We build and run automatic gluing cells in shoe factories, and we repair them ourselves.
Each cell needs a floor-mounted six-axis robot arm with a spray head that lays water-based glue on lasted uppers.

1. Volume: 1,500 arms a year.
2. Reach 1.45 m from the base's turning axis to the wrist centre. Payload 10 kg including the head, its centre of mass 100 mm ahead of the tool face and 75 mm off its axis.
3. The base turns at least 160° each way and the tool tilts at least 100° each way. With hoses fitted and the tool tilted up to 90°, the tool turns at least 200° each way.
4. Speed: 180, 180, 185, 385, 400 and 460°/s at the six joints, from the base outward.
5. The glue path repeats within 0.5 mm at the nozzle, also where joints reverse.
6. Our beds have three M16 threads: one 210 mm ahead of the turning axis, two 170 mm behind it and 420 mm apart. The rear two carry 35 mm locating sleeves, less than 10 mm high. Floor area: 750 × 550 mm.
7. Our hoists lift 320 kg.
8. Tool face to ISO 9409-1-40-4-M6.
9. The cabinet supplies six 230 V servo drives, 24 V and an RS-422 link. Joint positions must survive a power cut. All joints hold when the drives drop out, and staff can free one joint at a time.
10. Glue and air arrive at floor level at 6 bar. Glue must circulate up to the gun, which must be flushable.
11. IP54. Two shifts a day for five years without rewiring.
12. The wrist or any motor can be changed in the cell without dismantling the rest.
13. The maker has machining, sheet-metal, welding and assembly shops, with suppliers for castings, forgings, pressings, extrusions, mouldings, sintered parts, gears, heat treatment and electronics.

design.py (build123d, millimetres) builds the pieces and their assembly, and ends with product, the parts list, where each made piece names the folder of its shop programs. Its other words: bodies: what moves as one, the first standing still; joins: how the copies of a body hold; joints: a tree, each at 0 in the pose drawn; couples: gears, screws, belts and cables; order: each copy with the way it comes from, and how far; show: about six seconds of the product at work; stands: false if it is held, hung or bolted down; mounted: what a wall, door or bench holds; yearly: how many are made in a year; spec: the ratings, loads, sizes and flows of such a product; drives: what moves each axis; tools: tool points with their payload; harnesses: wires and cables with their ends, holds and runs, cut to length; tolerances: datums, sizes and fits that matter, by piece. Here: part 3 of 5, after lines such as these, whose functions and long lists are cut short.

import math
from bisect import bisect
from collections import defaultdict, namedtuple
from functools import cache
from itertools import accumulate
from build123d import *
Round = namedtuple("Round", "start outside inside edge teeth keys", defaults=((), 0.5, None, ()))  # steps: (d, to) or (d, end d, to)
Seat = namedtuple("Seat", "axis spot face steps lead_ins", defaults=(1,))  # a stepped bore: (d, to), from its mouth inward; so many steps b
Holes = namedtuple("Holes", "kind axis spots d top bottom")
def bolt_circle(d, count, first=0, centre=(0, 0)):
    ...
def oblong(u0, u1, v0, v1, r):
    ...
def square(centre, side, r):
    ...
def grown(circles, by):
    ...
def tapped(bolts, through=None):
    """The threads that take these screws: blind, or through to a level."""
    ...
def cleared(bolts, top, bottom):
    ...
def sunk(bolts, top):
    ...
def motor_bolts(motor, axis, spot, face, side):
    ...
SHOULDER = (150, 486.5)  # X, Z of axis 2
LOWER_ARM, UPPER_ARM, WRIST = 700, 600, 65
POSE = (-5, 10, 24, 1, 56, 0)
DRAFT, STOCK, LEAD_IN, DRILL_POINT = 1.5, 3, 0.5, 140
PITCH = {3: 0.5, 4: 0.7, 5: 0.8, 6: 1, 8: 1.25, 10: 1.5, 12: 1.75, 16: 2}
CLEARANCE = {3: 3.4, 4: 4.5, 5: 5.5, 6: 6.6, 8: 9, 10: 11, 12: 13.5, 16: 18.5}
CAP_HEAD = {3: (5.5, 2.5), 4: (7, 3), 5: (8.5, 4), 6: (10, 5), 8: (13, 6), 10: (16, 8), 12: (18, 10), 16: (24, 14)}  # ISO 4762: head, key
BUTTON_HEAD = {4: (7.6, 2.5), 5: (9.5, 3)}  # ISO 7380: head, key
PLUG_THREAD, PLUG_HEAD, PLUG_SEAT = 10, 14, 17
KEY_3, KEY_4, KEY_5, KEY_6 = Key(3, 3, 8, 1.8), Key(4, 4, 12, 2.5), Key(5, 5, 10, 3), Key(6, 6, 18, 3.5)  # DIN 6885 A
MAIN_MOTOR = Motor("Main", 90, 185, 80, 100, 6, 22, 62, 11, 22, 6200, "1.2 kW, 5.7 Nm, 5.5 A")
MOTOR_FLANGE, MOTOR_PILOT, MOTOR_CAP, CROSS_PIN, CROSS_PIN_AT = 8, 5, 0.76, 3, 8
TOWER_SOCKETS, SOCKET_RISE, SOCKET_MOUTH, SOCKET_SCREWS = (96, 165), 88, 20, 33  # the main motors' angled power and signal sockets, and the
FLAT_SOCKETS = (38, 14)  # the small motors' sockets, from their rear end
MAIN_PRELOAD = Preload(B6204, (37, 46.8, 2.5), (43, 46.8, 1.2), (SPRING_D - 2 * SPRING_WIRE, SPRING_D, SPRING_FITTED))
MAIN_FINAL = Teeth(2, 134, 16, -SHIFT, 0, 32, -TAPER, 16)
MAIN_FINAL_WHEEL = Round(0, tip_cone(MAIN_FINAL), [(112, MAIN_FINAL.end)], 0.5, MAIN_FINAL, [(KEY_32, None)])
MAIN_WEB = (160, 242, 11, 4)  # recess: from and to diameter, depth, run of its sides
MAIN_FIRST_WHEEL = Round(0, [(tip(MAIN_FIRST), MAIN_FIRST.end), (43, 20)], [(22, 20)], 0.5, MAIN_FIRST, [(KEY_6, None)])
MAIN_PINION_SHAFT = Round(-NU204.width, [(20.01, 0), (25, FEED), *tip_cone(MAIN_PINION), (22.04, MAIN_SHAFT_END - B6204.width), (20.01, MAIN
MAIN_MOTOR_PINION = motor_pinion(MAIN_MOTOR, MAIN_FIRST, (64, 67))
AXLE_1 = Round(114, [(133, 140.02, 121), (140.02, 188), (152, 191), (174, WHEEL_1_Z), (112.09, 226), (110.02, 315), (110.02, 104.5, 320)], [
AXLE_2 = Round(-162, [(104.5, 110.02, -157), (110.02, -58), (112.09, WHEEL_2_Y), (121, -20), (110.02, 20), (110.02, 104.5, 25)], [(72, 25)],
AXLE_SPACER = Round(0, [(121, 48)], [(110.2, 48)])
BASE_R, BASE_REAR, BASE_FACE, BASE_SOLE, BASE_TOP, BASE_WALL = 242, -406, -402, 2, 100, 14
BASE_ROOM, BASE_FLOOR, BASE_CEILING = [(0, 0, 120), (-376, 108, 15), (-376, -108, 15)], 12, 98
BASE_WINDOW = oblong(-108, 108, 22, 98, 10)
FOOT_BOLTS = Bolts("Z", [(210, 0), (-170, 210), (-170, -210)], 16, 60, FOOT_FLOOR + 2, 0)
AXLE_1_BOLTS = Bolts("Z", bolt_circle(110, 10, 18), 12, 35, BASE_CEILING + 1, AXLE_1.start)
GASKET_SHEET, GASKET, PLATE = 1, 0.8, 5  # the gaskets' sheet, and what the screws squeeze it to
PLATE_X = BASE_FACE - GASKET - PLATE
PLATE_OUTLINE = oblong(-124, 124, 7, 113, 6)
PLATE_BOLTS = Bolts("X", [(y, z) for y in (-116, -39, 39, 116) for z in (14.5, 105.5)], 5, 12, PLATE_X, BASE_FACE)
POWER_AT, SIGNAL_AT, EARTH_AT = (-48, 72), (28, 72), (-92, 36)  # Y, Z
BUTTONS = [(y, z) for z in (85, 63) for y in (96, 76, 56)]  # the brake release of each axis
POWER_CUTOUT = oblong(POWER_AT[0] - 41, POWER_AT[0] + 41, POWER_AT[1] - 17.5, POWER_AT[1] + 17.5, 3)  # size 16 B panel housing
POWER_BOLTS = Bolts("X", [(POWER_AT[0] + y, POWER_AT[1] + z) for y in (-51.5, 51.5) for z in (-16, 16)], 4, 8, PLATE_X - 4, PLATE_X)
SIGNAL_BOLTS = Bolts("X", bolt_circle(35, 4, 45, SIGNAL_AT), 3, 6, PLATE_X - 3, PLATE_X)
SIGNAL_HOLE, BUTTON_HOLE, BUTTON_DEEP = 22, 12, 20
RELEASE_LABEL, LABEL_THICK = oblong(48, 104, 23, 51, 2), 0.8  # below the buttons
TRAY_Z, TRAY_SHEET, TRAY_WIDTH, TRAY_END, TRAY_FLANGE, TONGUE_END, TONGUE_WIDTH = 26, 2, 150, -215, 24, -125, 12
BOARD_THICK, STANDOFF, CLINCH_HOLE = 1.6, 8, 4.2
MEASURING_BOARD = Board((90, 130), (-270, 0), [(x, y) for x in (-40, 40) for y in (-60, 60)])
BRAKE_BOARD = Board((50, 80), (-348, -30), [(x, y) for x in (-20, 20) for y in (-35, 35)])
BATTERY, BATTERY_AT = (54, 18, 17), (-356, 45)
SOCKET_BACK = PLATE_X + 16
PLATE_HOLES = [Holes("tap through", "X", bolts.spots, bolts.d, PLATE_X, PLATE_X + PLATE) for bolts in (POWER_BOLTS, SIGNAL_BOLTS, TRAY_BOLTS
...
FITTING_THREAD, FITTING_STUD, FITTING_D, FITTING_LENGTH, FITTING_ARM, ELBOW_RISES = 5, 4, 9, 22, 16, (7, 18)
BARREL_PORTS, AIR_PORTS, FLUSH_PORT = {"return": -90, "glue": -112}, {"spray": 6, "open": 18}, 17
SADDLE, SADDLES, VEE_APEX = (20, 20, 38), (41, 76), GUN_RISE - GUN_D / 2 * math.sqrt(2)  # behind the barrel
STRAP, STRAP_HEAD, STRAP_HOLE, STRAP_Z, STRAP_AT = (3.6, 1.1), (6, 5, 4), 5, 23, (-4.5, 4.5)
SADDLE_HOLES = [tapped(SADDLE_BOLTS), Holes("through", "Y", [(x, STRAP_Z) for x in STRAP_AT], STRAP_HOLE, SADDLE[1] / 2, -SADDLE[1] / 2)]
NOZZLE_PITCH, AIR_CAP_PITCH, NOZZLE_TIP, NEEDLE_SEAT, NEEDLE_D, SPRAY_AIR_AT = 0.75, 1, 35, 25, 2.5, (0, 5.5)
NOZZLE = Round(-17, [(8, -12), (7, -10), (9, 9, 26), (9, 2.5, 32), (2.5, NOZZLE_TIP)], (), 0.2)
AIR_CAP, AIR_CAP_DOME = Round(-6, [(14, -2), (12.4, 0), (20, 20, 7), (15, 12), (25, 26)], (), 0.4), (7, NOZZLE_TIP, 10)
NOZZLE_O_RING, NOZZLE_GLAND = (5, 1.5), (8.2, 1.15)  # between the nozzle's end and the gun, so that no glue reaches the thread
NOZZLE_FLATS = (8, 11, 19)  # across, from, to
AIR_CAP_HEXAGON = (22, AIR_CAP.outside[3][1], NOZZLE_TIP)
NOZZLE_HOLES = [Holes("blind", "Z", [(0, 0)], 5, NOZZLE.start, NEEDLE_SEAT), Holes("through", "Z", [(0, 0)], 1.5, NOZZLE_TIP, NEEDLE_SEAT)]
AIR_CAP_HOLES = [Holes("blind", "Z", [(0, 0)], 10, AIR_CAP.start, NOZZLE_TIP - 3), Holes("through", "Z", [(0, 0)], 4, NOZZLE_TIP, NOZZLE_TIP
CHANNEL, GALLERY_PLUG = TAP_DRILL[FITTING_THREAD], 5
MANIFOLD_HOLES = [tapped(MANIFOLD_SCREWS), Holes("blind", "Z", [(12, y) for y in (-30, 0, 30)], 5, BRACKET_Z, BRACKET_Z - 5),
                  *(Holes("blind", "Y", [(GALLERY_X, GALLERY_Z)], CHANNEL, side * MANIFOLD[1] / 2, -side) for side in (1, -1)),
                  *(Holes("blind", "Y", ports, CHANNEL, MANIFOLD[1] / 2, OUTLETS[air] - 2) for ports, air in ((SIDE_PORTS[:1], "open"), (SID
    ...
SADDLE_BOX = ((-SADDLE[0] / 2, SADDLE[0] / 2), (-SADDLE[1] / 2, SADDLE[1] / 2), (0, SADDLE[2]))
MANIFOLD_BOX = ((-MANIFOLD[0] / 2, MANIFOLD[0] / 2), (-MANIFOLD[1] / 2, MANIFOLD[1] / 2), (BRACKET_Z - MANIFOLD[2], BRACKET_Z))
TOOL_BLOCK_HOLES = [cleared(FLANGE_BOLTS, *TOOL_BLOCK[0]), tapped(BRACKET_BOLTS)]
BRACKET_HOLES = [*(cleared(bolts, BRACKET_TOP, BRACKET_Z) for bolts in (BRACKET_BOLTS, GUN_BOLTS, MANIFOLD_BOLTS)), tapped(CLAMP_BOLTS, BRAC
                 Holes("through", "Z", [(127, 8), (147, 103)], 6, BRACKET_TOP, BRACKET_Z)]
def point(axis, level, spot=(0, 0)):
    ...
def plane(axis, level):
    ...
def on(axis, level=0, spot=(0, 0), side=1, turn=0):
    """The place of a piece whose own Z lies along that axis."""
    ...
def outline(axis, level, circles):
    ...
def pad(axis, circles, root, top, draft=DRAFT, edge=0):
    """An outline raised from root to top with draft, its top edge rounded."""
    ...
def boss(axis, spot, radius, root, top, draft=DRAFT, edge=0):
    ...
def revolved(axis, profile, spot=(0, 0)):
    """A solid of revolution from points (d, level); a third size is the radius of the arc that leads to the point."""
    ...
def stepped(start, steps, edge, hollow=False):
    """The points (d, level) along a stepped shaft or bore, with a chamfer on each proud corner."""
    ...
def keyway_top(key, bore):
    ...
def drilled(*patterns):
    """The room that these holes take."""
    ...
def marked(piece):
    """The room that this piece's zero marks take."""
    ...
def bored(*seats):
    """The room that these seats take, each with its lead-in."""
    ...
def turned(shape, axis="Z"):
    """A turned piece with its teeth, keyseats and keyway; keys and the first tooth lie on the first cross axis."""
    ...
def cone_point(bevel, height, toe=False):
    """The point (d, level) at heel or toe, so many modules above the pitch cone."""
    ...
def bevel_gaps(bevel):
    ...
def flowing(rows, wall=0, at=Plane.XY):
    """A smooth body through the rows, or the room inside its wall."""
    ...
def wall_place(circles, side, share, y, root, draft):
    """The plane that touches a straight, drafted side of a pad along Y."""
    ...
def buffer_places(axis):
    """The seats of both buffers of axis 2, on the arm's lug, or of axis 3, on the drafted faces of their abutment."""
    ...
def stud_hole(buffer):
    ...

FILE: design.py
# ================================================================ Elbow
@cache
def hood(wall=0):
    """The elbow cover's body, run on past its open front, or the room so far inside it."""
    with BuildPart() as part:
        add(pad("Y", grown(HOOD, -wall), ELBOW_PARTING, HOOD_TOP - wall, HOOD_DRAFT, HOOD_EDGE - wall))
        add(pad("Y", grown(HOOD_NOTCH, wall), HOOD_TOP + 1, HOOD_NOTCH_Y - wall, 3, 5 + wall), mode=Mode.SUBTRACT)
        if wall <= HOOD_WALL:
            fillet(part.edges(Select.NEW), HOOD_NOTCH_EDGE - wall)
    return part.part


def hood_mouth():
    return Plane((HOOD_END, HOOD_Y, 0), z_dir=(1, math.tan(math.radians(SHUT_OFF)), 0))


def hood_screw_places():
    return [wall_place(HOOD, side, share, HOOD_SCREW_Y, ELBOW_PARTING, HOOD_DRAFT) for side, share in HOOD_SCREWS]


def hood_pads(depth, radius, half):
    """An outline along the wall at each of the cover's screws, its centres so deep below the cover's outside."""
    ends = [[wall.origin - depth * wall.z_dir + side * half * wall.z_dir.cross(Vector(0, 1, 0)) for side in (1, -1)] for wall in hood_screw_places()]
    return [[(centre.X, centre.Z, radius) for centre in pair] for pair in ends]


def hood_pad_cuts():
    return hood_pads(HOOD_WALL + HOOD_PLAY - 10, 10, 8)


def make_foam_tape():
    with BuildPart() as part:
        add(hood(HOOD_WALL + FOAM_GAP - FOAM))
        add(hood(HOOD_WALL + FOAM_GAP), mode=Mode.SUBTRACT)
        add(pad("X", oblong(ELBOW_PARTING + FOAM, 200, -200, 200, 1), *FOAM_TAPE, 0), mode=Mode.INTERSECT)
    return part.part


def make_elbow_cover():
    with BuildPart() as part:
        add(hood())
        add(hood(HOOD_WALL), mode=Mode.SUBTRACT)
        split(bisect_by=plane("Y", HOOD_Y), keep=Keep.BOTTOM)
        split(bisect_by=hood_mouth(), keep=Keep.BOTTOM)
        with Locations(*hood_screw_places()):
            Cylinder(CLEARANCE[HOOD_SCREW] / 2, 3 * HOOD_WALL, mode=Mode.SUBTRACT)
    return part.part


@cache
def elbow_skin():
    with BuildPart() as wall:  # the front wall and the lip that the cover slips over
        add(hood(HOOD_WALL + FOAM_GAP))
        add(pad("Y", oblong(-260, FRONT_WALL_X, -200, 150, 8), HOOD_TOP, LIP_Y), mode=Mode.SUBTRACT)
        add(pad("Y", LIP_ROOM, LIP_Y, ELBOW_PARTING, 2), mode=Mode.SUBTRACT)
        split(bisect_by=Plane((NOSE_X + 2, 0, 0), z_dir=(1, 0, 0)), keep=Keep.BOTTOM)
    with BuildPart() as case:
        loft([outline("Y", ELBOW_PARTING, CASE_3_FOOT), outline("Y", CASE_3_Y - 2, grown(CASE_3, -1.3))], ruled=True)
    with BuildPart() as part:
        add(pad("Y", grown(HOOD, 0.5), ELBOW_PARTING, ELBOW_PLATE, DISH_LEAN, DISH_EDGE))
        add(pad("Y", oblong(140, 200, -130, 84, 12), ELBOW_PARTING, FRONT_WALL_BACK, edge=8))
        split(bisect_by=plane("X", NOSE_X + 2), keep=Keep.BOTTOM)
        add([case.part, pad("Y", ABUTMENT_3, ELBOW_PARTING, STOP_3_Y - ELBOW_BUFFER.d / 2, edge=2), pad("Y", ABUTMENT_3_WEB, ELBOW_PARTING, CASE_3_Y + 3)])
        add([wall.part, pad("Y", MOTOR_BLOCK_FOOT, ELBOW_PARTING, LIP_Y), pad("Y", MOTOR_BLOCK, ELBOW_PARTING, MOTOR_BLOCK_Y[1], edge=2)])
        add(pad("Y", WHEEL_BULGE, ELBOW_PARTING, MOTOR_BLOCK_Y[0], 10, 5))
        add([pad("Y", rib, ELBOW_PARTING, HOOD_PAD_Y) for rib in hood_pads(5.3, 4, 4)])
        add(elbow_bosses())
    return part.part


@cache
def elbow_bosses():
    """What stands on the back of the gear case."""
    return [boss("Y", (0, 0), 59, ELBOW_BOSSES, AXLE_3_BOSS, 5, 2), boss("Y", SHAFT_3, 23, ELBOW_BOSSES, MOTOR_3_Y + 5, 5, 3),
            pad("Y", square(MOTOR_3, 82, 9), ELBOW_BOSSES, MOTOR_3_Y + 2), pad("Y", MOTOR_3_WEB, ELBOW_BOSSES, MOTOR_3_Y - 1)]


@cache
def elbow_dish():
    """The hollow of the dish, round the back of the gear case."""
    with BuildPart() as part:
        add(pad("Y", grown(HOOD, -HOOD_WALL - LIP_WALL - 2), ELBOW_PARTING, DISH_FLOOR, DISH_LEAN, DISH_EDGE - 11))
        split(bisect_by=plane("X", DISH_END), keep=Keep.BOTTOM)
        add(pad("Y", grown(CASE_3, -5), DISH_FLOOR - 1, CASE_3_BACK, 10, 3), mode=Mode.SUBTRACT)
        add(elbow_bosses(), mode=Mode.SUBTRACT)
    return part.part


@cache
def elbow_rooms():
    """The oil rooms of axis 3 and of the three wrist drives."""
    with BuildPart() as front:
        add(pad("X", [(0, 0, WHEEL_ROOM_R + 4), (*SHAFT_4, SHAFT_4_ROOM_R + 1), (*MOTOR_4, 18)], NOSE_X + 10, SHAFT_4_X, edge=2))
        add([boss("X", (0, 0), WHEEL_ROOM_R, SHAFT_4_X, WHEEL_ROOM_X, edge=3), boss("X", MOTOR_4, 15, SHAFT_4_X, 114, edge=3)])
    return pad("Y", grown(CASE_3, -CASE_3_WALL), CASE_3_Y - 2, ROOM_3_FLOOR, edge=2), front.part


def make_elbow_housing():
    with BuildPart() as part:
        add(elbow_skin())
        add([*elbow_rooms(), elbow_dish()], mode=Mode.SUBTRACT)
        split(bisect_by=plane("X", NOSE_X), keep=Keep.BOTTOM)
        add(pad("Y", CASE_3, CASE_3_Y, CASE_3_Y - 10, 0), mode=Mode.SUBTRACT)
        add([pad("Y", MOTOR_3_PAD, MOTOR_3_Y, MOTOR_3_Y + 10, 0), pad("Y", oblong(80, MOTORS_X, -160, 105, 2), -15, 70, 0),
             pad("Y", [(ELBOW_TIE[0][0], ELBOW_TIE[0][1], 10), (80, ELBOW_TIE[0][1], 10)], ELBOW_TIE[2], 70, 0)], mode=Mode.SUBTRACT)
        add([pad("Y", cut, ELBOW_PARTING, LIP_Y, 0) for cut in hood_pad_cuts()], mode=Mode.SUBTRACT)
        add(bored(*ELBOW_SEATS), mode=Mode.SUBTRACT)
        add(drilled(*ELBOW_HOLES), mode=Mode.SUBTRACT)
        add([wall * drilled(stud_hole(ELBOW_BUFFER))[0] for wall in buffer_places(3)], mode=Mode.SUBTRACT)
        with Locations(*hood_screw_places()):
            Cylinder(HOOD_SCREW / 2, 2 * HOOD_SCREW_REACH, mode=Mode.SUBTRACT)
    return part.part


@cache
def gear_cover_3_skin():
    with BuildPart() as part:
        add(pad("Y", grown(CASE_3, -1), CASE_3_Y + 2, COVER_3_Y, 2, 1))
        add(revolved("Y", [(0, COVER_3_Y), (COVER_3_CONE[0], COVER_3_Y), (COVER_3_CONE[1], COVER_3_BOSS), (0, COVER_3_BOSS)]))
        fillet(part.edges().filter_by(GeomType.CIRCLE).filter_by_position(Axis.Y, COVER_3_BOSS - 0.01, COVER_3_BOSS + 0.01), 8)
        add(boss("Y", SHAFT_3, 21, COVER_3_Y, -112, 8, 3))
    return part.part


def make_elbow_gear_cover():
    with BuildPart() as part:
        add(gear_cover_3_skin())
        split(bisect_by=plane("Y", CASE_3_Y), keep=Keep.TOP)
        add(bored(*COVER_3_SEATS) + drilled(*COVER_3_HOLES) + marked("Elbow gear cover"), mode=Mode.SUBTRACT)
    return part.part


@cache
def nose_skin():
    root = NOSE_X - 2
    with BuildPart() as part:
        add(pad("X", NOSE, root, NOSE_FACE, 3, 7))
        add(boss("X", (0, 0), SNOUT_R + 1, NOSE_FACE - 10, SNOUT_END, 4, 2))
        fillet(part.edges(Select.NEW), SNOUT_BLEND)
        add([pad("X", [(y, z, 11), (0.6 * y, 0.6 * z, 20)], root, NOSE_EARS, 2, 1) for y, z in NOSE_BOLTS.spots])
        add(boss("X", SHAFT_4, 19, NOSE_FACE - 2, NOSE_FACE + 6, 8, 2))
        add(pad("X", NOSE_LUG, root, NOSE_LUG_X, edge=3))
        add(pad("X", HOLDER_PAD, root, HOLDER_PAD_X, edge=2))
    return part.part, pad("X", NOSE_ROOM_OUTLINE, root, NOSE_ROOM, 2, 2)


def make_forearm_nose():
    skin, room = nose_skin()
    with BuildPart() as part:
        add(skin)
        add(room, mode=Mode.SUBTRACT)
        split(bisect_by=plane("X", NOSE_X), keep=Keep.TOP)
        add(pad("Z", oblong(150, 250, -30, 30, 2), HOLDER_Z, HOLDER_Z + 10, 0), mode=Mode.SUBTRACT)
        add(bored(*NOSE_SEATS), mode=Mode.SUBTRACT)
        add(drilled(*NOSE_HOLES) + marked("Forearm nose"), mode=Mode.SUBTRACT)
    return part.part


# ================================================================ Forearm and wrist
def fork_bolt_places(face):
    return [Rot(angle - 90, 0, 0) * Pos(face, 0, FORK_BOLT_R) * Rot(0, FORK_BOLT_LEAN, 0) for angle in FORK_BOLT_ANGLES]


def make_forearm_tube():
    rooms = [pad("Z", HEAD_POCKET, HEAD_POCKET_FLOOR, HEAD_POCKET_FLOOR + 15, 0), *drilled(FORK_BOLT_HOLE)]
    with BuildPart() as part:
        add(turned(FOREARM, "X"))
        with Locations(*fork_bolt_places(TUBE_END)):
            add(rooms, mode=Mode.SUBTRACT)
        add(drilled(*FOREARM_HOLES) + marked("Forearm tube"), mode=Mode.SUBTRACT)
    return part.part


@cache
def fork_skin():
    lip, end, d = SLOT / 2 - 2, CHEEK + BARREL_BLEND + 10, 2 * BARREL_R
    arc = ((CHEEK_CROWN - lip) ** 2 / (BARREL_R - CHEEK_LIP) + BARREL_R - CHEEK_LIP) / 2
    with BuildPart() as part:
        add(flowing(NECK_ROWS))
        add(revolved("Y", [(0, -end), (d, -end), (d, -CHEEK_CROWN), (2 * CHEEK_LIP, -lip, arc), (2 * CHEEK_LIP, lip), (d, CHEEK_CROWN, arc), (d, end), (0, end)]))
        fillet(part.edges(Select.NEW), BARREL_BLEND)
        Box(3 * -FORK_X, 2 * (CHEEK + 2), 3 * BARREL_R, mode=Mode.INTERSECT)
        with Locations(*(Pos(SCOOP[0], 0, side * SCOOP[1]) * Rot(90, 0, 0) for side in (1, -1))):
            Sphere(SCOOP_R, mode=Mode.SUBTRACT)
    return part.part


def cheek_mouth(side):
    """The pilot and the thread that take a wrist cover."""
    return Seat("Y", (0, 0), side * CHEEK, [(CHEEK_PILOT[0], side * CHEEK_PILOT[1]), (CHEEK_THREAD, side * (COVER_THREAD_END - 2))])

def make_wrist_fork():
    with BuildPart() as part:
        add(fork_skin())
        with Locations((SLOT_FLOOR, 0, 0)):
            Box(3 * BARREL_R, SLOT, 3 * BARREL_R, align=(Align.MIN, Align.CENTER, Align.CENTER), mode=Mode.SUBTRACT)
        add([boss("Y", (0, 0), CHEEK_FACE_R, side * CHEEK, side * (CHEEK + 10), 0) for side in (1, -1)], mode=Mode.SUBTRACT)
        split(bisect_by=plane("X", FORK_X), keep=Keep.TOP)
        add(pad("X", SPUR_ROOM, FORK_X, SPUR_FLOOR, 0), mode=Mode.SUBTRACT)
        add(bored(*FORK_SEATS), mode=Mode.SUBTRACT)
        add(bored(cheek_mouth(1), cheek_mouth(-1)), mode=Mode.SUBTRACT)
        add(drilled(*FORK_HOLES) + marked("Wrist fork"), mode=Mode.SUBTRACT)
        add([place * drilled(FORK_BOLT_THREAD)[0] for place in fork_bolt_places(FORK_X)], mode=Mode.SUBTRACT)
    return part.part


def wrist_cover_profile():
    d, pilot = 2 * BARREL_R, CHEEK_PILOT[0] - 0.06
    return [(CHEEK_THREAD - 1.4, COVER_THREAD_END), (CHEEK_THREAD, COVER_THREAD_END + 0.7), (CHEEK_THREAD, CHEEK_PILOT[1]), (pilot, CHEEK_PILOT[1] + 0.25), (pilot, CHEEK), (d, CHEEK),
            (d, CHEEK + 0.5), (WRIST_COVER_FLAT, CHEEK + WRIST_COVER_HIGH, WRIST_COVER_DOME)]


def make_wrist_cover():
    profile = wrist_cover_profile()
    with BuildPart() as part:
        add(revolved("Y", [(0, profile[0][1]), *profile, (0, profile[-1][1])]))
        add(bored(*WRIST_COVER_SEATS) + drilled(*WRIST_COVER_HOLES), mode=Mode.SUBTRACT)
    return part.part


def make_tilting_body():
    with BuildPart() as part:
        add(turned(TILT_BODY, "Y"))
        with Locations((0, 0, TILT_TOP)):
            Box(2 * TILT_END, 2 * TILT_WIDTH, 3 * TILT_R, align=(Align.CENTER, Align.CENTER, Align.MAX), mode=Mode.INTERSECT)
        add(pad("Y", MITRE_ROOM, -TRUNNION_FACE, TRUNNION_FACE, 0), mode=Mode.SUBTRACT)
        add(bored(*TILT_SEATS) + drilled(*TILT_HOLES) + marked("Tilting body"), mode=Mode.SUBTRACT)
    return part.part


def make_tool_flange():
    with BuildPart() as part:
        add(turned(SPINDLE, "X"))
        add(bored(FLANGE_RECESS) + drilled(*FLANGE_HOLES) + marked("Tool flange"), mode=Mode.SUBTRACT)
    return part.part


def make_bevel_pinion():
    toe = cone_point(BEVEL_PINION, 1, True)
    with BuildPart() as part:
        add(turned(BEVEL_SHAFT))
        add(revolved("Z", [(0, -49.5), (16, -49.5), *bevel_pinion_head(), (0, toe[1])]))
        add(bevel_gaps(BEVEL_PINION), mode=Mode.SUBTRACT)
    return part.part


def bevel_pinion_head():
    return [(16, -48.5), cone_point(BEVEL_PINION, 1), cone_point(BEVEL_PINION, 1, True)]


def crown_profile():
    """Outside and inside, both from the back to the teeth."""
    heel, toe = cone_point(CROWN, 1), cone_point(CROWN, 1, True)
    return ([(heel[0] - 1, CROWN_BACK), (heel[0], CROWN_BACK + 0.5), heel, toe],
            [(CROWN_BORE + 1, CROWN_BACK), (CROWN_BORE, CROWN_BACK + 0.5), (CROWN_BORE, CROWN_WEB - 0.5), (CROWN_BORE + 1, CROWN_WEB), (toe[0] - 1.3, CROWN_WEB), (toe[0] - 0.6, toe[1])])


def make_crown_wheel():
    outside, inside = crown_profile()
    with BuildPart() as part:
        add(revolved("Z", outside + inside[::-1]))
        add(bevel_gaps(CROWN) + drilled(*CROWN_HOLES), mode=Mode.SUBTRACT)
    return part.part


def mitre_profile():
    toe = cone_point(MITRE, 1, True)
    return ([(MITRE_HUB - 1, MITRE_BACK), (MITRE_HUB, MITRE_BACK + 0.5), (MITRE_HUB, MITRE_HEEL), (29, MITRE_HEEL), cone_point(MITRE, 1), toe],
            [(12.6, MITRE_BACK), (11.99, MITRE_BACK + 0.3), (11.99, MITRE_FACE - 0.3), (12.6, MITRE_FACE), (22.8, MITRE_FACE), (toe[0] - 0.6, toe[1])])


def make_mitre_gear():
    outside, inside = mitre_profile()
    with BuildPart() as part:
        add(revolved("Z", outside + inside[::-1]))
        add(bevel_gaps(MITRE), mode=Mode.SUBTRACT)
        with BuildSketch():
            Rectangle(keyway_top(KEY_4, 12), KEY_4.width, align=(Align.MIN, Align.CENTER))
        extrude(amount=MITRE_BACK, mode=Mode.SUBTRACT)
    return part.part


# ================================================================ Turned pieces
def turned_and_drilled(shape, axis, holes):
    with BuildPart() as part:
        add(turned(shape, axis))
        add(drilled(*holes), mode=Mode.SUBTRACT)
    return part.part


def make_base_axle():
    return turned_and_drilled(AXLE_1, "Z", [tapped(AXLE_1_BOLTS)])


def make_shoulder_axle():
    return turned_and_drilled(AXLE_2, "Y", AXLE_2_HOLES)


def make_elbow_axle():
    return turned_and_drilled(AXLE_3, "Y", AXLE_3_HOLES)


def make_clamp_ring():
    return turned_and_drilled(CLAMP_RING, "Y", CLAMP_RING_HOLES)


def cross_hole(shape):
    radius = math.ceil(shape.outside[0][0] / 2)
    return Holes("through", "X", [(0, shape.start + CROSS_PIN_AT)], CROSS_PIN, radius, -radius)


def pinned(shape):
    return turned_and_drilled(shape, "Z", [cross_hole(shape)])


def trunnion(shape, holes, side):
    rooms = [on("Y", side * TRUNNION_FACE, side=side) * ring(*TILT_GROOVE), pad("Y", MITRE_RELIEF, side * TRUNNION_FACE, side * MITRE_RELIEF_Y, 0)]
    with BuildPart() as part:
        add(turned_and_drilled(shape, "Y", holes))
        add(rooms, mode=Mode.SUBTRACT)
    return part.part


def make_drive_trunnion():
    return trunnion(DRIVE_TRUNNION, DRIVE_TRUNNION_HOLES, -1)


def make_idler_trunnion():
    return trunnion(IDLER_TRUNNION, IDLER_TRUNNION_HOLES, 1)


def make_idler_shaft():
    return turned_and_drilled(IDLER, "Y", IDLER_HOLES)


def make_tool_adapter():
    return turned_and_drilled(ADAPTER, "X", ADAPTER_HOLES)


def web_recesses():
    """Forged into both faces of the wheel, between hub and rim."""
    hub, rim, deep, slope = MAIN_WEB
    with BuildPart() as part:
        add(revolved("Z", [(hub, -STOCK), (rim, -STOCK), (rim - 2 * slope, deep), (hub + 2 * slope, deep)]))
        fillet(part.edges().group_by(Axis.Z)[-1], 5)
        mirror(about=plane("Z", MAIN_FINAL.end / 2))
    return part.part


def make_main_final_wheel():
    with BuildPart() as part:
        add(turned(MAIN_FINAL_WHEEL))
        add(web_recesses(), mode=Mode.SUBTRACT)
    return part.part


def make_main_first_wheel():
    return turned(MAIN_FIRST_WHEEL)


def make_main_pinion_shaft():
    return turned(MAIN_PINION_SHAFT)


def make_main_motor_pinion():
    return pinned(MAIN_MOTOR_PINION)


def make_elbow_final_wheel():
    return turned(FINAL_WHEEL_3)


def make_elbow_first_wheel():
    return turned(FIRST_WHEEL_3)


def make_elbow_pinion_shaft():
    return turned(ELBOW_PINION_SHAFT)


def make_elbow_motor_pinion():
    return pinned(ELBOW_MOTOR_PINION)


def make_roll_pinion_shaft():
    return turned(ROLL_PINION_SHAFT)


def make_roll_final_wheel():
    return turned(FINAL_WHEEL_4)


def make_roll_first_wheel():
    return turned(FIRST_WHEEL_4)


def make_tilt_first_wheel():
    return turned(FIRST_WHEEL_5)


def make_flange_first_wheel():
    return turned(FIRST_WHEEL_6)


def make_short_motor_pinion():
    return pinned(SHORT_PINION)


def make_middle_motor_pinion():
    return pinned(MIDDLE_PINION)


def make_long_motor_pinion():
    return pinned(LONG_PINION)


def make_wrist_spur_gear():
    return turned(WRIST_SPUR)


def make_outer_spur_gear():
    return turned(OUTER_SPUR)


def make_outer_drive_shaft():
    return turned(OUTER_SHAFT)


def make_inner_drive_shaft():
    return turned(INNER_SHAFT)


def make_axle_spacer():
    return turned(AXLE_SPACER)


def make_seal_sleeve():
    return turned(SEAL_SLEEVE)


def make_bevel_spacer():
    return turned(BEVEL_SPACER)


def make_elbow_spacer():
    return turned(ELBOW_SPACER)


def make_base_liner():
    return turned(BASE_LINER)


def make_shoulder_liner():
    return turned(SHOULDER_LINER)


def make_elbow_liner():
    return turned(ELBOW_LINER)


def make_measurement_board():
    return bare_board(MEASURING_BOARD)


def make_brake_board():
    return bare_board(BRAKE_BOARD)


def make_nozzle():
    across, start, end = NOZZLE_FLATS
    with BuildPart() as part:
        add(turned_and_drilled(NOZZLE, "Z", NOZZLE_HOLES))
        with BuildSketch(plane("Z", start)):
            Rectangle(2 * across, 2 * across)
            Rectangle(across, 2 * across, mode=Mode.SUBTRACT)
        extrude(amount=end - start, mode=Mode.SUBTRACT)
    return part.part


def air_cap_profile():
    return [*stepped(AIR_CAP.start, AIR_CAP.outside, AIR_CAP.edge)[:-2], AIR_CAP.outside[-1], AIR_CAP_DOME]


def make_air_cap():
    across, start, end = AIR_CAP_HEXAGON
    with BuildPart() as part:
        add(revolved("Z", [(0, AIR_CAP.start), *air_cap_profile(), (0, NOZZLE_TIP)]))
        add(drilled(*AIR_CAP_HOLES), mode=Mode.SUBTRACT)
        with BuildSketch(plane("Z", start)):
            Circle(across)
            RegularPolygon(across / 2, 6, major_radius=False, mode=Mode.SUBTRACT)
        extrude(amount=end - start, mode=Mode.SUBTRACT)
    return part.part


def make_preload_spring():
    return ring(*MAIN_PRELOAD.spring)


# ================================================================ Sheet pieces and boards
def cut_sheet(axis, level, thickness, edge, windows=(), holes=()):
    with BuildPart() as part:
        add(pad(axis, edge, level, level + thickness, 0))
        add([pad(axis, window, level, level + thickness, 0) for window in windows] + drilled(*holes), mode=Mode.SUBTRACT)
    return part.part


def screw_holes(bolts):
    return [[(*spot, CLEARANCE[bolts.d] / 2)] for spot in bolts.spots]


def plate_windows():
    return [POWER_CUTOUT, [(*SIGNAL_AT, SIGNAL_HOLE / 2)], *([(*spot, BUTTON_HOLE / 2 + 0.1)] for spot in BUTTONS), *screw_holes(PLATE_BOLTS)]


def make_connector_plate():
    return cut_sheet("X", PLATE_X, PLATE, PLATE_OUTLINE, plate_windows(), PLATE_HOLES)


def make_plate_gasket():
    return cut_sheet("X", BASE_FACE - GASKET, GASKET_SHEET, PLATE_OUTLINE, [BASE_WINDOW, *screw_holes(PLATE_BOLTS)])


def make_frame_gasket():
    return cut_sheet("Y", TOWER_Y, GASKET_SHEET, FRAME_COVER, [grown(TOWER, -TOWER_WALL - 1), *screw_holes(FRAME_COVER_BOLTS)])


def make_elbow_gasket():
    with BuildPart() as part:
        add(cut_sheet("Y", ELBOW_PARTING, FOAM, grown(HOOD, 0.5), [grown(HOOD, -HOOD_WALL)]))
        split(bisect_by=plane("X", HOOD_END), keep=Keep.BOTTOM)
    return part.part


def make_tie_bar():
    return cut_sheet("Z", 0, TIE_BAR[2], TIE_BAR_OUTLINE, [[(along, 0, CLEARANCE[4] / 2)] for along in TIE_HOLES])


def make_board_tray():
    back, radius = PLATE_X + PLATE, TRAY_SHEET
    with BuildPart() as part:
        with BuildSketch(Plane.XZ) as side:
            Polygon((back, TRAY_Z), (TONGUE_END, TRAY_Z), (TONGUE_END, TRAY_Z + TRAY_SHEET), (back + TRAY_SHEET, TRAY_Z + TRAY_SHEET),
                    (back + TRAY_SHEET, TRAY_Z + TRAY_FLANGE), (back, TRAY_Z + TRAY_FLANGE), align=None)
            fillet(side.vertices().sort_by_distance((back + TRAY_SHEET, TRAY_Z + TRAY_SHEET))[0], radius)
            fillet(side.vertices().sort_by_distance((back, TRAY_Z))[0], radius + TRAY_SHEET)
        extrude(amount=TRAY_WIDTH, both=True)
        add(pad("Z", tray_plan(back - 10), 0, BASE_CEILING, 0), mode=Mode.INTERSECT)
        add(drilled(*TRAY_HOLES), mode=Mode.SUBTRACT)
    return part.part


def tray_plan(back):
    half, tongue = TRAY_WIDTH / 2, TONGUE_WIDTH / 2
    right = [(back + 1, 1 - half, 1), (TRAY_END - 5, 5 - half, 5), (TRAY_END + 5, -tongue - 5, -5), (TONGUE_END - 3, 3 - tongue, 3)]
    return right + [(x, -y, r) for x, y, r in reversed(right)]


def bare_board(board):
    with BuildPart() as part:
        with BuildSketch():
            Rectangle(*board.size)
            with Locations(*board.holes):
                Circle(1.6, mode=Mode.SUBTRACT)
        extrude(amount=BOARD_THICK)
    return part.part


# ================================================================ Glue head
def block(box, holes):
    with BuildPart() as part:
        with Locations(tuple(low for low, _ in box)):
            Box(*(high - low for low, high in box), align=Align.MIN)
        add(drilled(*holes), mode=Mode.SUBTRACT)
    return part.part


def make_tool_block():
    return block(TOOL_BLOCK, TOOL_BLOCK_HOLES)


def make_gun_saddle():
    with BuildPart() as part:
        add(block(SADDLE_BOX, SADDLE_HOLES))
        with BuildSketch(Plane.YZ):
            Polygon((0, VEE_APEX), (GUN_D, VEE_APEX + GUN_D), (-GUN_D, VEE_APEX + GUN_D), align=None)
        extrude(amount=SADDLE[0], both=True, mode=Mode.SUBTRACT)
    return part.part


def make_air_manifold():
    return block(MANIFOLD_BOX, MANIFOLD_HOLES)


def make_tool_bracket():
    return cut_sheet("Z", BRACKET_Z, BRACKET_THICK, BRACKET, [[BRACKET_WINDOW]], BRACKET_HOLES)


# ================================================================ Bought parts
def ring(bore, outside, width):
    return revolved("Z", [(bore, 0), (outside, 0), (outside, width), (bore, width)])


def make_bearing_ring(bearing, inner):
    """The inner ring carries the rolling elements as one band, which runs in the outer ring's track. A taper bearing's cup lifts off toward +Z,
    and the plain inner ring of a cylindrical roller bearing slides out of its rollers"""
    _, bore, outside, width, kind = bearing
    gap, back, edge = (0, bore, bore + 0.6) if inner else (0.1, outside, outside - 0.6)
    track = bore + (0.5 if kind else 0.32) * (outside - bore) + 2 * gap
    land = track - (0.18 * (outside - bore) if kind else 0.6)
    near, far = 0.3 * width - gap, 0.7 * width + gap
    race = [(land, 0), (land, near), (track, near), (track, far), (land, far), (land, width)]
    if kind.startswith("cylindrical"):
        race = [(land, 0), (land, width)]
    elif kind.startswith("taper") and not inner:
        race[:3] = [(track, 0)]
    return revolved("Z", [(back, 0.3), (edge, 0), *race, (edge, width), (back, width - 0.3)])


def make_seal(seal):
    """A lip seal, or without a bore a sealing cap; both are open toward +Z."""
    bore, outside, width = seal
    wall = min(2, width / 4)
    lip = [(bore + 2 * wall, wall), (bore + 2 * wall, 0.8 * width), (bore, 0.8 * width), (bore, 0.6 * width), (bore + wall, 0)] if bore else [(0, wall), (0, 0)]
    return revolved("Z", [(outside, 0), (outside, width), (outside - 2 * wall, width), (outside - 2 * wall, wall), *lip])


def make_v_ring():
    return revolved("Z", [(137, 0), (154, 0), (154, 5), (146, 6), (158, 10.5), (157, 11.5), (137, 7)])  # free: it is stretched over the axle, and its lip is bent back


def make_o_ring(bore, cord):
    with BuildPart() as part:
        Torus((bore + cord) / 2, cord / 2)
    return part.part


def make_screw(standard, d, length):
    (head, key), point_edge = (CAP_HEAD if standard == "ISO4762" else BUTTON_HEAD)[d], min(0.12 * d, 0.6)
    crown = [(head, 0.9 * d), (0.9 * head, d)] if standard == "ISO4762" else [(head, 0.08 * d), (0.9 * head, 0.22 * d), (0.45 * head, 0.55 * d)]
    return socket_head([(0, -length), (d - 2 * point_edge, -length), (d, point_edge - length), (d, 0), (head, 0), *crown], key, 0.55 * crown[-1][1])


def socket_head(profile, key, depth):
    with BuildPart() as part:
        add(revolved("Z", [*profile, (0, profile[-1][1])]))
        with BuildSketch(Plane.XY.offset(profile[-1][1])):
            RegularPolygon(key / 2, 6, major_radius=False)
        extrude(amount=-depth, mode=Mode.SUBTRACT)
    return part.part


def make_set_screw():
    return socket_head([(0, -GALLERY_PLUG), (4, -GALLERY_PLUG), (5, 0.5 - GALLERY_PLUG), (5, 0)], 2.5, 2)


def make_oil_plug():
    return socket_head([(0, -8), (PLUG_THREAD, -8), (PLUG_THREAD, 0), (PLUG_HEAD, 0), (PLUG_HEAD, 3)], 5, 4)


def make_dowel(d, length):
    return turned(Round(0, [(d, length)], (), d / 10))


def make_diamond_pin(d, length):
    with BuildPart() as part:
        add(make_dowel(d, length))
        with BuildSketch():
            Circle(d)
            Polygon((0.36 * d, 0), (0, 0.7 * d), (-0.36 * d, 0), (0, -0.7 * d), align=None, mode=Mode.SUBTRACT)
        extrude(amount=length / 2 + 0.5, mode=Mode.SUBTRACT)
    return part.part


def make_nut(d, across, height):
    with BuildPart() as part:
        with BuildSketch():
            RegularPolygon(across / 2, 6, major_radius=False)
            Circle(d / 2, mode=Mode.SUBTRACT)
        extrude(amount=height)
    return part.part


def make_clinch_nut():
    return revolved("Z", [(3, -1.5), (6.35, -1.5), (6.35, 0), (CLINCH_HOLE, 0), (CLINCH_HOLE, 1.5), (3, 1.5)])


def make_locknut():
    thread, outside, width, _ = LOCKNUT
    with BuildPart() as part:
        add(revolved("Z", [(thread, 0), (outside, 0), (outside, width - 2.5), (outside - 9, width), (thread, width)]))
        with PolarLocations(outside / 2, 4):
            Box(5, 6, 3 * width, mode=Mode.SUBTRACT)
    return part.part


def make_key(key):
    with BuildPart() as part:
        with BuildSketch():
            RectangleRounded(key.length, key.width, key.corner) if key.corner else SlotOverall(key.length, key.width)
        extrude(amount=key.height)
    return part.part


def motor_rooms(motor):
    """Bore of the winding, and the levels where winding, brake and resolver end."""
    return round(0.56 * motor.flange), *(-round(share * motor.length) for share in (0.55, 0.74, 0.9))


def motor_sockets(motor):
    """Mouth and way out of the power socket, then of the signal socket."""
    if motor is MAIN_MOTOR:
        return [((SOCKET_RISE, SOCKET_MOUTH, -along), (0, 1, 0)) for along in TOWER_SOCKETS]
    return [((motor.flange / 2 + 6, 0, along - motor.length), (1, 0, 0)) for along in FLAT_SOCKETS]

def make_motor_stator(motor):
    bore, winding, _, resolver = motor_rooms(motor)
    body = round(MOTOR_CAP * motor.length)
    with BuildPart() as part:
        add(pad("Z", square((0, 0), motor.flange, 0.08 * motor.flange), 0, -body, 0, 1.5))
        with BuildSketch(Plane.XY.offset(-MOTOR_FLANGE)):  # corners relieved for the flange screws
            with Locations(*bolt_circle(motor.circle + 14, 4, 45)):
                RectangleRounded(CAP_HEAD[motor.screw][0] + 11.5, CAP_HEAD[motor.screw][0] + 11.5, 4)
        extrude(amount=-motor.length, mode=Mode.SUBTRACT)
        add(drilled(cleared(motor_bolts(motor, "Z", (0, 0), 0, -1), 0, -MOTOR_FLANGE)), mode=Mode.SUBTRACT)
        for level in (-MOTOR_FLANGE - 6, 12 - body):  # seams of the end shields
            with BuildSketch(Plane.XY.offset(level)):
                Rectangle(motor.flange + 2, motor.flange + 2)
                Rectangle(motor.flange - 1.6, motor.flange - 1.6, mode=Mode.SUBTRACT)
            extrude(amount=1, mode=Mode.SUBTRACT)
        add(boss("Z", (0, 0), motor.flange / 2 - 2, -body, -motor.length, 1, 4))
        groove = motor.pilot - 3.2
        add(revolved("Z", [(0, 0), (motor.pilot, 0), (motor.pilot, 1.1), (groove, 1.1), (groove, 3.9), (motor.pilot, 3.9), (motor.pilot - 0.6, MOTOR_PILOT), (0, MOTOR_PILOT)]))
        if motor is MAIN_MOTOR:  # the terminal housing between its sockets
            add(pad("X", oblong(-14, 14, -TOWER_SOCKETS[1], -TOWER_SOCKETS[0], 3), 36, motor.flange / 2 + 10, 0, 2))
        for mouth, out in motor_sockets(motor):
            if motor is MAIN_MOTOR:
                add(pad("X", square((0, mouth[2]), 34, 4), 30, motor.flange / 2 + 14, 0, 2))
                with Locations(*(on("X", motor.flange / 2 + 14, spot) for spot in bolt_circle(SOCKET_SCREWS, 4, 45, (0, mouth[2])))):
                    add(make_screw("ISO4762", 3, 6))
                add([boss("X", (0, mouth[2]), 13, 50, SOCKET_RISE + 16, 0, 5), boss("Y", (SOCKET_RISE, mouth[2]), 10, 0, SOCKET_MOUTH, 0)])
            else:
                add(pad("X", oblong(-9, 9, mouth[2] - 6, mouth[2] + 6, 1), motor.flange / 2 - 6, mouth[0], 0))
        add(revolved("Z", [(0, MOTOR_PILOT), (motor.shaft + 0.1, MOTOR_PILOT), (motor.shaft + 0.1, -12), (bore, -12), (bore, winding),
                           (bore + 12, winding), (bore + 12, resolver), (0, resolver)]), mode=Mode.SUBTRACT)
    return part.part


def make_motor_rotor(motor):
    bore, winding, _, resolver = motor_rooms(motor)
    floor = motor.stub - motor.grip
    with BuildPart() as part:
        add(revolved("Z", [(0, resolver + 0.1), (12, resolver + 0.1), (12, winding + 2), (bore - 1, winding + 2), (bore - 1, -12.1), (motor.shaft, -12.1),
                           (motor.shaft, motor.stub), (motor.bore, motor.stub), (motor.bore, floor), (0, floor)]))
        add(drilled(Holes("through", "X", [(0, floor + CROSS_PIN_AT)], CROSS_PIN, motor.shaft, -motor.shaft)), mode=Mode.SUBTRACT)
    return part.part


def make_motor_brake(motor):
    bore, winding, brake, _ = motor_rooms(motor)
    return revolved("Z", [(12.4, brake), (bore + 12, brake), (bore + 12, winding), (12.4, winding)])


def make_motor_resolver(motor):
    bore, _, _, resolver = motor_rooms(motor)
    return revolved("Z", [(12.4, resolver), (bore + 12, resolver), (bore + 12, resolver + 4), (37, resolver + 4), (37, resolver + 16), (12.4, resolver + 16)])


def make_damper(buffer):
    return turned(Round(-buffer.stud, [(buffer.screw, 0), (buffer.d, buffer.length)], (), 0.8))


def make_grommet():
    return revolved("Z", [(7, -8), (GROMMET_HOLE + 2, -8), (GROMMET_HOLE + 2, 0), (29, 0), (26, 3), (7, 3)])


def make_guard():
    with BuildPart() as part:
        add(pad("X", GUARD, GUARD_X, GUARD_X + GUARD_HIGH, 3, 3))
        add(drilled(cleared(GUARD_BOLTS, GUARD_X, GUARD_BOLTS.seat), sunk(GUARD_BOLTS, GUARD_X + GUARD_HIGH)), mode=Mode.SUBTRACT)
    return part.part


def make_power_socket():
    y, z = POWER_AT
    with BuildPart() as part:
        add([pad("X", oblong(y - 57, y + 57, z - 21.5, z + 21.5, 4), PLATE_X, POWER_BOLTS.seat, 0), pad("X", grown(POWER_CUTOUT, 3.5), PLATE_X, PLATE_X - 27, 0, 1),
             pad("X", grown(POWER_CUTOUT, -0.5), PLATE_X, SOCKET_BACK, 0)])
        add([pad("X", grown(POWER_CUTOUT, -1), PLATE_X - 27, PLATE_X - 12, 0), *drilled(cleared(POWER_BOLTS, PLATE_X, POWER_BOLTS.seat))], mode=Mode.SUBTRACT)
        with BuildSketch(plane("X", PLATE_X - 12)), Locations(POWER_AT), GridLocations(7, 7, 10, 4):
            Circle(0.8)
        extrude(amount=-10)
    return part.part


def make_signal_socket():
    with BuildPart() as part:
        add([pad("X", square(SIGNAL_AT, 32, 3), PLATE_X, SIGNAL_BOLTS.seat, 0), boss("X", SIGNAL_AT, 11.5, PLATE_X, PLATE_X - 22, 0), boss("X", SIGNAL_AT, SIGNAL_HOLE / 2 - 0.3, PLATE_X, SOCKET_BACK, 0)])
        add([boss("X", SIGNAL_AT, 9.5, PLATE_X - 22, PLATE_X - 9, 0), *drilled(cleared(SIGNAL_BOLTS, PLATE_X, SIGNAL_BOLTS.seat))], mode=Mode.SUBTRACT)
    return part.part


def make_button():
    return revolved("Z", [(0, -BUTTON_DEEP), (10, -BUTTON_DEEP), (10, -12), (BUTTON_HOLE, -12), (BUTTON_HOLE, 0), (16, 0), (15, 5), (11, 5), (11, 3), (0, 3)])


def make_release_label():
    return pad("X", RELEASE_LABEL, PLATE_X, PLATE_X - LABEL_THICK, 0)


def make_battery():
    length, width, high = BATTERY
    with BuildPart() as part:
        add([pad("Z", oblong(-length / 2, length / 2, -width / 2, width / 2, 3), 0, high, 0, 2), pad("Z", oblong(-35, 35, -5, 5, 2), 0, 3, 0)])
        with PolarLocations(31, 2):
            Hole(CLEARANCE[3] / 2)
    return part.part


def make_holder(foot):
    """The lower half of the conduit's support with its foot, or the cap that snaps on it."""
    lean = Rot(HOLDER_TILT, 0, 0)
    with BuildPart() as shell:
        add(turned(Round(-HOLDER_WIDTH / 2, [(HOLDER_D - 6, -9), (HOLDER_D, 9), (HOLDER_D - 6, HOLDER_WIDTH / 2)], (), 1.5), "Y"))
        Box(HOLDER_D + 10, 16, 14)
        split(bisect_by=Plane.XY, keep=Keep.BOTTOM if foot else Keep.TOP)
    with BuildPart() as part:
        add(lean * shell.part)
        if foot:
            add(pad("Z", oblong(-21, 21, -15, 15, 4), -HOLDER_RISE, -10, 0))
            screws = HOLDER_BOLTS._replace(spots=bolt_circle(HOLDER_FEET, 2), seat=5 - HOLDER_RISE)
            add(drilled(cleared(screws, 0, -HOLDER_RISE), sunk(screws, 0)), mode=Mode.SUBTRACT)
        add(lean * boss("Y", (0, 0), CONDUIT / 2, -HOLDER_WIDTH, HOLDER_WIDTH, 0), mode=Mode.SUBTRACT)
    return part.part


def make_clamp_half():
    length, width, high = CLAMP
    with BuildPart() as part:
        add(pad("Z", oblong(-length / 2, length / 2, -width / 2, width / 2, 7), 0, high, 0, 1))
        add(boss("Y", (0, 0), CONDUIT / 2, -width, width, 0), mode=Mode.SUBTRACT)
        with PolarLocations(CLAMP_HOLES / 2, 2):
            Hole(CLEARANCE[6] / 2)
    return part.part


def barrel_ports():
    return [*(on("X", PORT_FACE, (0, level)) for level in BARREL_PORTS.values()), on("Z", -GUN_LENGTH, side=-1)]


def head_port(level, side):
    """An elbow that is set here looks toward the gun's rear."""
    return on("X", side * GUN_HEAD[0] / 2, (0, level), side, -90)


def make_gun():
    with BuildPart() as part:
        add(turned(Round(-GUN_LENGTH, [(GUN_D, 0)], (), 1)))
        add([boss("X", (0, level), 7, 0, PORT_FACE, 0) for level in BARREL_PORTS.values()])
        with Locations(*barrel_ports()):
            Cylinder(UNION_THREAD[0] / 2, 2 * UNION_STUD + 2, mode=Mode.SUBTRACT)
    return part.part


def make_gun_head():
    """Its needle stands as the air lifts it."""
    cap, nozzle, chamber, floor = AIR_CAP.outside[0][0], NOZZLE.outside[0][0], NOZZLE.outside[1][1], NOZZLE.start - NOZZLE_GLAND[1]
    front = Pos(0, 0, GUN_HEAD_END)
    with BuildPart() as part:
        add(pad("Z", oblong(-GUN_HEAD[0] / 2, GUN_HEAD[0] / 2, -GUN_HEAD[1] / 2, GUN_HEAD[1] / 2, 4), 0, GUN_HEAD_END, 0, 1))
        add(front * revolved("Z", [(0, 0), (cap, 0), (cap, chamber), (nozzle, chamber), (nozzle, NOZZLE.start), (NOZZLE_GLAND[0], NOZZLE.start), (NOZZLE_GLAND[0], floor), (0, floor)]), mode=Mode.SUBTRACT)
        add(front * drilled(Holes("through", "Z", [SPRAY_AIR_AT], 2, chamber, floor - 2))[0], mode=Mode.SUBTRACT)
        with Locations(*(head_port(level, 1) for level in AIR_PORTS.values())):
            Cylinder(FITTING_THREAD / 2, 2 * FITTING_STUD + 2, mode=Mode.SUBTRACT)
        with Locations(head_port(FLUSH_PORT, -1)):
            Cylinder(UNION_THREAD[0] / 2, 2 * UNION_STUD + 1.2, mode=Mode.SUBTRACT)
        add(front * revolved("Z", [(0, floor), (NEEDLE_D, floor), (NEEDLE_D, NEEDLE_SEAT - 5), (0, NEEDLE_SEAT - 1)]))
    return part.part


def make_fitting():
    return revolved("Z", [(2.5, -FITTING_STUD), (FITTING_THREAD, -FITTING_STUD), (FITTING_THREAD, 0), (11, 0), (11, 7), (8, 7), (8, 8), (12, 8), (12, 10), (4, 10), (4, 1), (2.5, 1)])


def collet_end(end):
    """The body of a push-in fitting up to its release ring, and the socket of a 4 mm hose."""
    return [(FITTING_D, end - 4), (6.5, end - 3), (6.5, end - 1.5), (FITTING_D, end - 1.5), (FITTING_D, end), (4, end), (4, end - 11), (2.5, end - 11)]


def make_slim_fitting():
    return revolved("Z", [(2.5, -FITTING_STUD), (FITTING_THREAD, -FITTING_STUD), (FITTING_THREAD, 0), (FITTING_D, 0), *collet_end(FITTING_LENGTH)])


def make_elbow_fitting(rise):
    with BuildPart() as part:
        add(revolved("Z", [(0, -FITTING_STUD), (FITTING_THREAD, -FITTING_STUD), (FITTING_THREAD, 0), (FITTING_D, 0), (FITTING_D, 2), (7.5, 2), (7.5, rise), (0, rise)]))
        add(revolved("X", [(0, -4.5), (FITTING_D - 3, -4.5), (FITTING_D, -3), *collet_end(FITTING_ARM), (0, FITTING_ARM - 11)], (0, rise)))
        add(drilled(Holes("flat", "Z", [(0, 0)], 2.5, -FITTING_STUD, rise + 1.5), Holes("flat", "X", [(0, rise)], 2.4, FITTING_ARM, 0)), mode=Mode.SUBTRACT)
    return part.part


def union_nut(hose):
    """The neck and the cap nut of a compression union."""
    with BuildPart() as part:
        add(ring(hose, hose + 3, UNION_LENGTH))
        add(Pos(0, 0, UNION_LENGTH - 11) * make_nut(hose, hose + 6, 9))
    return part.part


def make_union(hose):
    with BuildPart() as part:
        add([Pos(0, 0, -UNION_STUD) * ring(4, UNION_THREAD[0], UNION_STUD), make_nut(4, 12, 5), union_nut(hose)])
    return part.part


def make_elbow_union():
    with BuildPart() as part:
        add([Pos(0, 0, -UNION_STUD) * ring(4, UNION_THREAD[0], UNION_STUD), pad("Z", square((0, 0), 13, 3), 0, UNION_ELBOW + 6.5, 0, 2), on("X", 0, (0, UNION_ELBOW)) * union_nut(6)])
        add(drilled(Holes("flat", "Z", [(0, 0)], 4, 0, UNION_ELBOW + 2.5), Holes("flat", "X", [(0, UNION_ELBOW)], 6, UNION_LENGTH, 0)), mode=Mode.SUBTRACT)
    return part.part


def make_cable_tie():
    """Drawn tight round the barrel and through a saddle, its tail cut off."""
    (width, thick), corner = STRAP, 0.5
    low = STRAP_Z + math.sqrt(STRAP_HOLE ** 2 - width ** 2) / 2 + corner
    loop = [(0, GUN_RISE, GUN_D / 2), (-SADDLE[1] / 2, low, corner), (SADDLE[1] / 2, low, corner)]
    with BuildPart() as part:
        add(pad("X", grown(loop, thick), -width / 2, width / 2, 0))
        with Locations(Pos(0, 0, GUN_RISE) * Rot(60, 0, 0) * Pos(0, 0, (GUN_D + STRAP_HEAD[2]) / 2 + 0.3)):
            Box(*STRAP_HEAD)
        add(pad("X", loop, -width, width, 0), mode=Mode.SUBTRACT)
    return part.part


# ================================================================ Where the links stand
BED_Z = FOOT_BOLTS.length - FOOT_BOLTS.seat  # the top of the cell's bed, which takes the foundation bolts
BASE = Pos(0, 0, BED_Z) * Rot(0, 0, -90)
FRAME = BASE * Rot(0, 0, POSE[0])
LOWER = FRAME * Pos(point("Y", 0, SHOULDER)) * Rot(0, POSE[1], 0)
ELBOW = LOWER * Pos(0, 0, LOWER_ARM) * Rot(0, POSE[2], 0)
TUBE = ELBOW * Rot(POSE[3], 0, 0)
FORK = TUBE * Pos(UPPER_ARM, 0, 0)
TILT = FORK * Rot(0, POSE[4], 0)
TOOL = TILT * Rot(POSE[5], 0, 0)
HERE = Location()


def at(link, *xyz):
    return [round(v, 3) for v in (link * Pos(*xyz)).position]


def toward(link, way):
    """A direction of a link, as a vector or by its name, such as "-Y"."""
    way = point(way[1], int(way[0] + "1")) if isinstance(way, str) else Vector(way).normalized()
    return [round(v, 7) for v in (link * Pos(way)).position - link.position]


def meshed(centre, teeth, turn, other):
    """How far the mate at other is turned to mesh with the gear at centre."""
    line = math.degrees(math.atan2(other[1] - centre[1], other[0] - centre[0]))
    return line + 180 + 180 / teeth.mate + (line - turn) * teeth.count / teeth.mate


# ================================================================ Parts list
GREY, IRON, ALLOY, GEAR_STEEL, SHAFT_STEEL, BAR = "#c2c4c2 paint", "cast iron", "aluminium A356", "case-hardening steel 16MnCr5", "alloy steel 42CrMo4", "aluminium 6061-T6"
LIGHT_RUBBER = "#b4b6b4 plastic"
MADE = {
    (IRON, GREY): ["Base", "Frame", "Turntable gear cover", "Shoulder gear cover"],
    (ALLOY, GREY): ["Frame cover", "Lower arm", "Elbow housing", "Elbow gear cover", "Forearm nose", "Forearm tube", "Wrist fork"],
    (BAR, GREY): ["Wrist cover"],
    ("ABS", "#c2c4c2 plastic"): ["Hub cover", "Elbow cover"],
    (GEAR_STEEL, "steel"): ["Main final wheel", "Main first wheel", "Main pinion shaft", "Main motor pinion", "Elbow final wheel", "Elbow first wheel", "Elbow pinion shaft",
                            "Roll final wheel", "Roll first wheel", "Tilt first wheel", "Flange first wheel", "Short motor pinion", "Middle motor pinion", "Long motor pinion",
                            "Elbow motor pinion", "Roll pinion shaft", "Wrist spur gear", "Outer spur gear", "Bevel pinion", "Crown wheel", "Mitre gear", "Seal sleeve"],
    (SHAFT_STEEL, "steel"): ["Base axle", "Shoulder axle", "Elbow axle", "Outer drive shaft", "Inner drive shaft", "Idler shaft",
                             "Clamp ring", "Drive trunnion", "Idler trunnion"],
    (SHAFT_STEEL, "blackened steel"): ["Tool flange"],
    ("steel C45", "steel"): ["Axle spacer", "Bevel spacer", "Elbow spacer"],
    ("acetal (POM)", "black plastic"): ["Base liner", "Shoulder liner", "Elbow liner"],
    ("steel C45", GREY): ["Tilting body"],
    ("spring steel", "steel"): ["Preload spring"],
    ("mild steel S235", "zinc steel"): ["Connector plate"],
    ("steel DC01", "zinc steel"): ["Board tray", "Tie bar"],
    ("rubber NBR", "black rubber"): ["Plate gasket", "Frame gasket"],
    ("foam", LIGHT_RUBBER): ["Elbow gasket"],
    ("FR4", "green"): ["Measurement board", "Brake board"],
    (BAR, "aluminium"): ["Tool adapter", "Tool block", "Tool bracket", "Gun saddle", "Air manifold"],
    ("stainless steel 303", "stainless steel"): ["Nozzle", "Air cap"],
}
PIECES = {name: {"folder": name.lower().replace(" ", "_"), "material": material, "finish": finish} for (material, finish), names in MADE.items() for name in names}


def thread(male, d, pitch, start, end):
    return [{"male": male, "d": d, "pitch": pitch, "from": [0, 0, start], "to": [0, 0, end]}]


def port_thread(port, d, pitch, depth, male=False):
    return {"male": male, "d": d, "pitch": pitch, "from": at(port, 0, 0, 0), "to": at(port, 0, 0, -depth)}


def buy(name, sold_as, material=None, finish=None, **more):
    PIECES[name] = {"bought": sold_as, **({"material": material} if material else {}), **({"finish": finish} if finish else {}), **more}
    return name


PIECES["Wrist cover"]["threads"] = [port_thread(on("Y", CHEEK_PILOT[1]), CHEEK_THREAD, CHEEK_PITCH, CHEEK_PILOT[1] - COVER_THREAD_END, True)]
PIECES["Wrist fork"]["threads"] = [port_thread(on("Y", side * CHEEK_PILOT[1], side=side), CHEEK_THREAD, CHEEK_PITCH, CHEEK_PILOT[1] - COVER_THREAD_END + 2) for side in (1, -1)]
PIECES["Nozzle"]["threads"] = thread(True, NOZZLE.outside[0][0], NOZZLE_PITCH, NOZZLE.start, NOZZLE.outside[0][1])
PIECES["Air cap"]["threads"] = thread(True, AIR_CAP.outside[0][0], AIR_CAP_PITCH, AIR_CAP.start, AIR_CAP.outside[0][1])
buy("Oil plug", "oil plug M10x1.5 with collar, hexagon socket and sealing ring", "steel", "zinc steel", threads=thread(True, PLUG_THREAD, PITCH[PLUG_THREAD], 0, -8))
buy("V-ring", "V-ring seal VA-140 NBR", "rubber NBR", "black rubber")
buy("Damper", "polyurethane stop buffer 25 x 30, 92 Shore A, on a steel plate with M6 stud", "TPU", "black rubber", grams=26, threads=thread(True, MAIN_BUFFER.screw, PITCH[MAIN_BUFFER.screw], 0, -MAIN_BUFFER.stud))
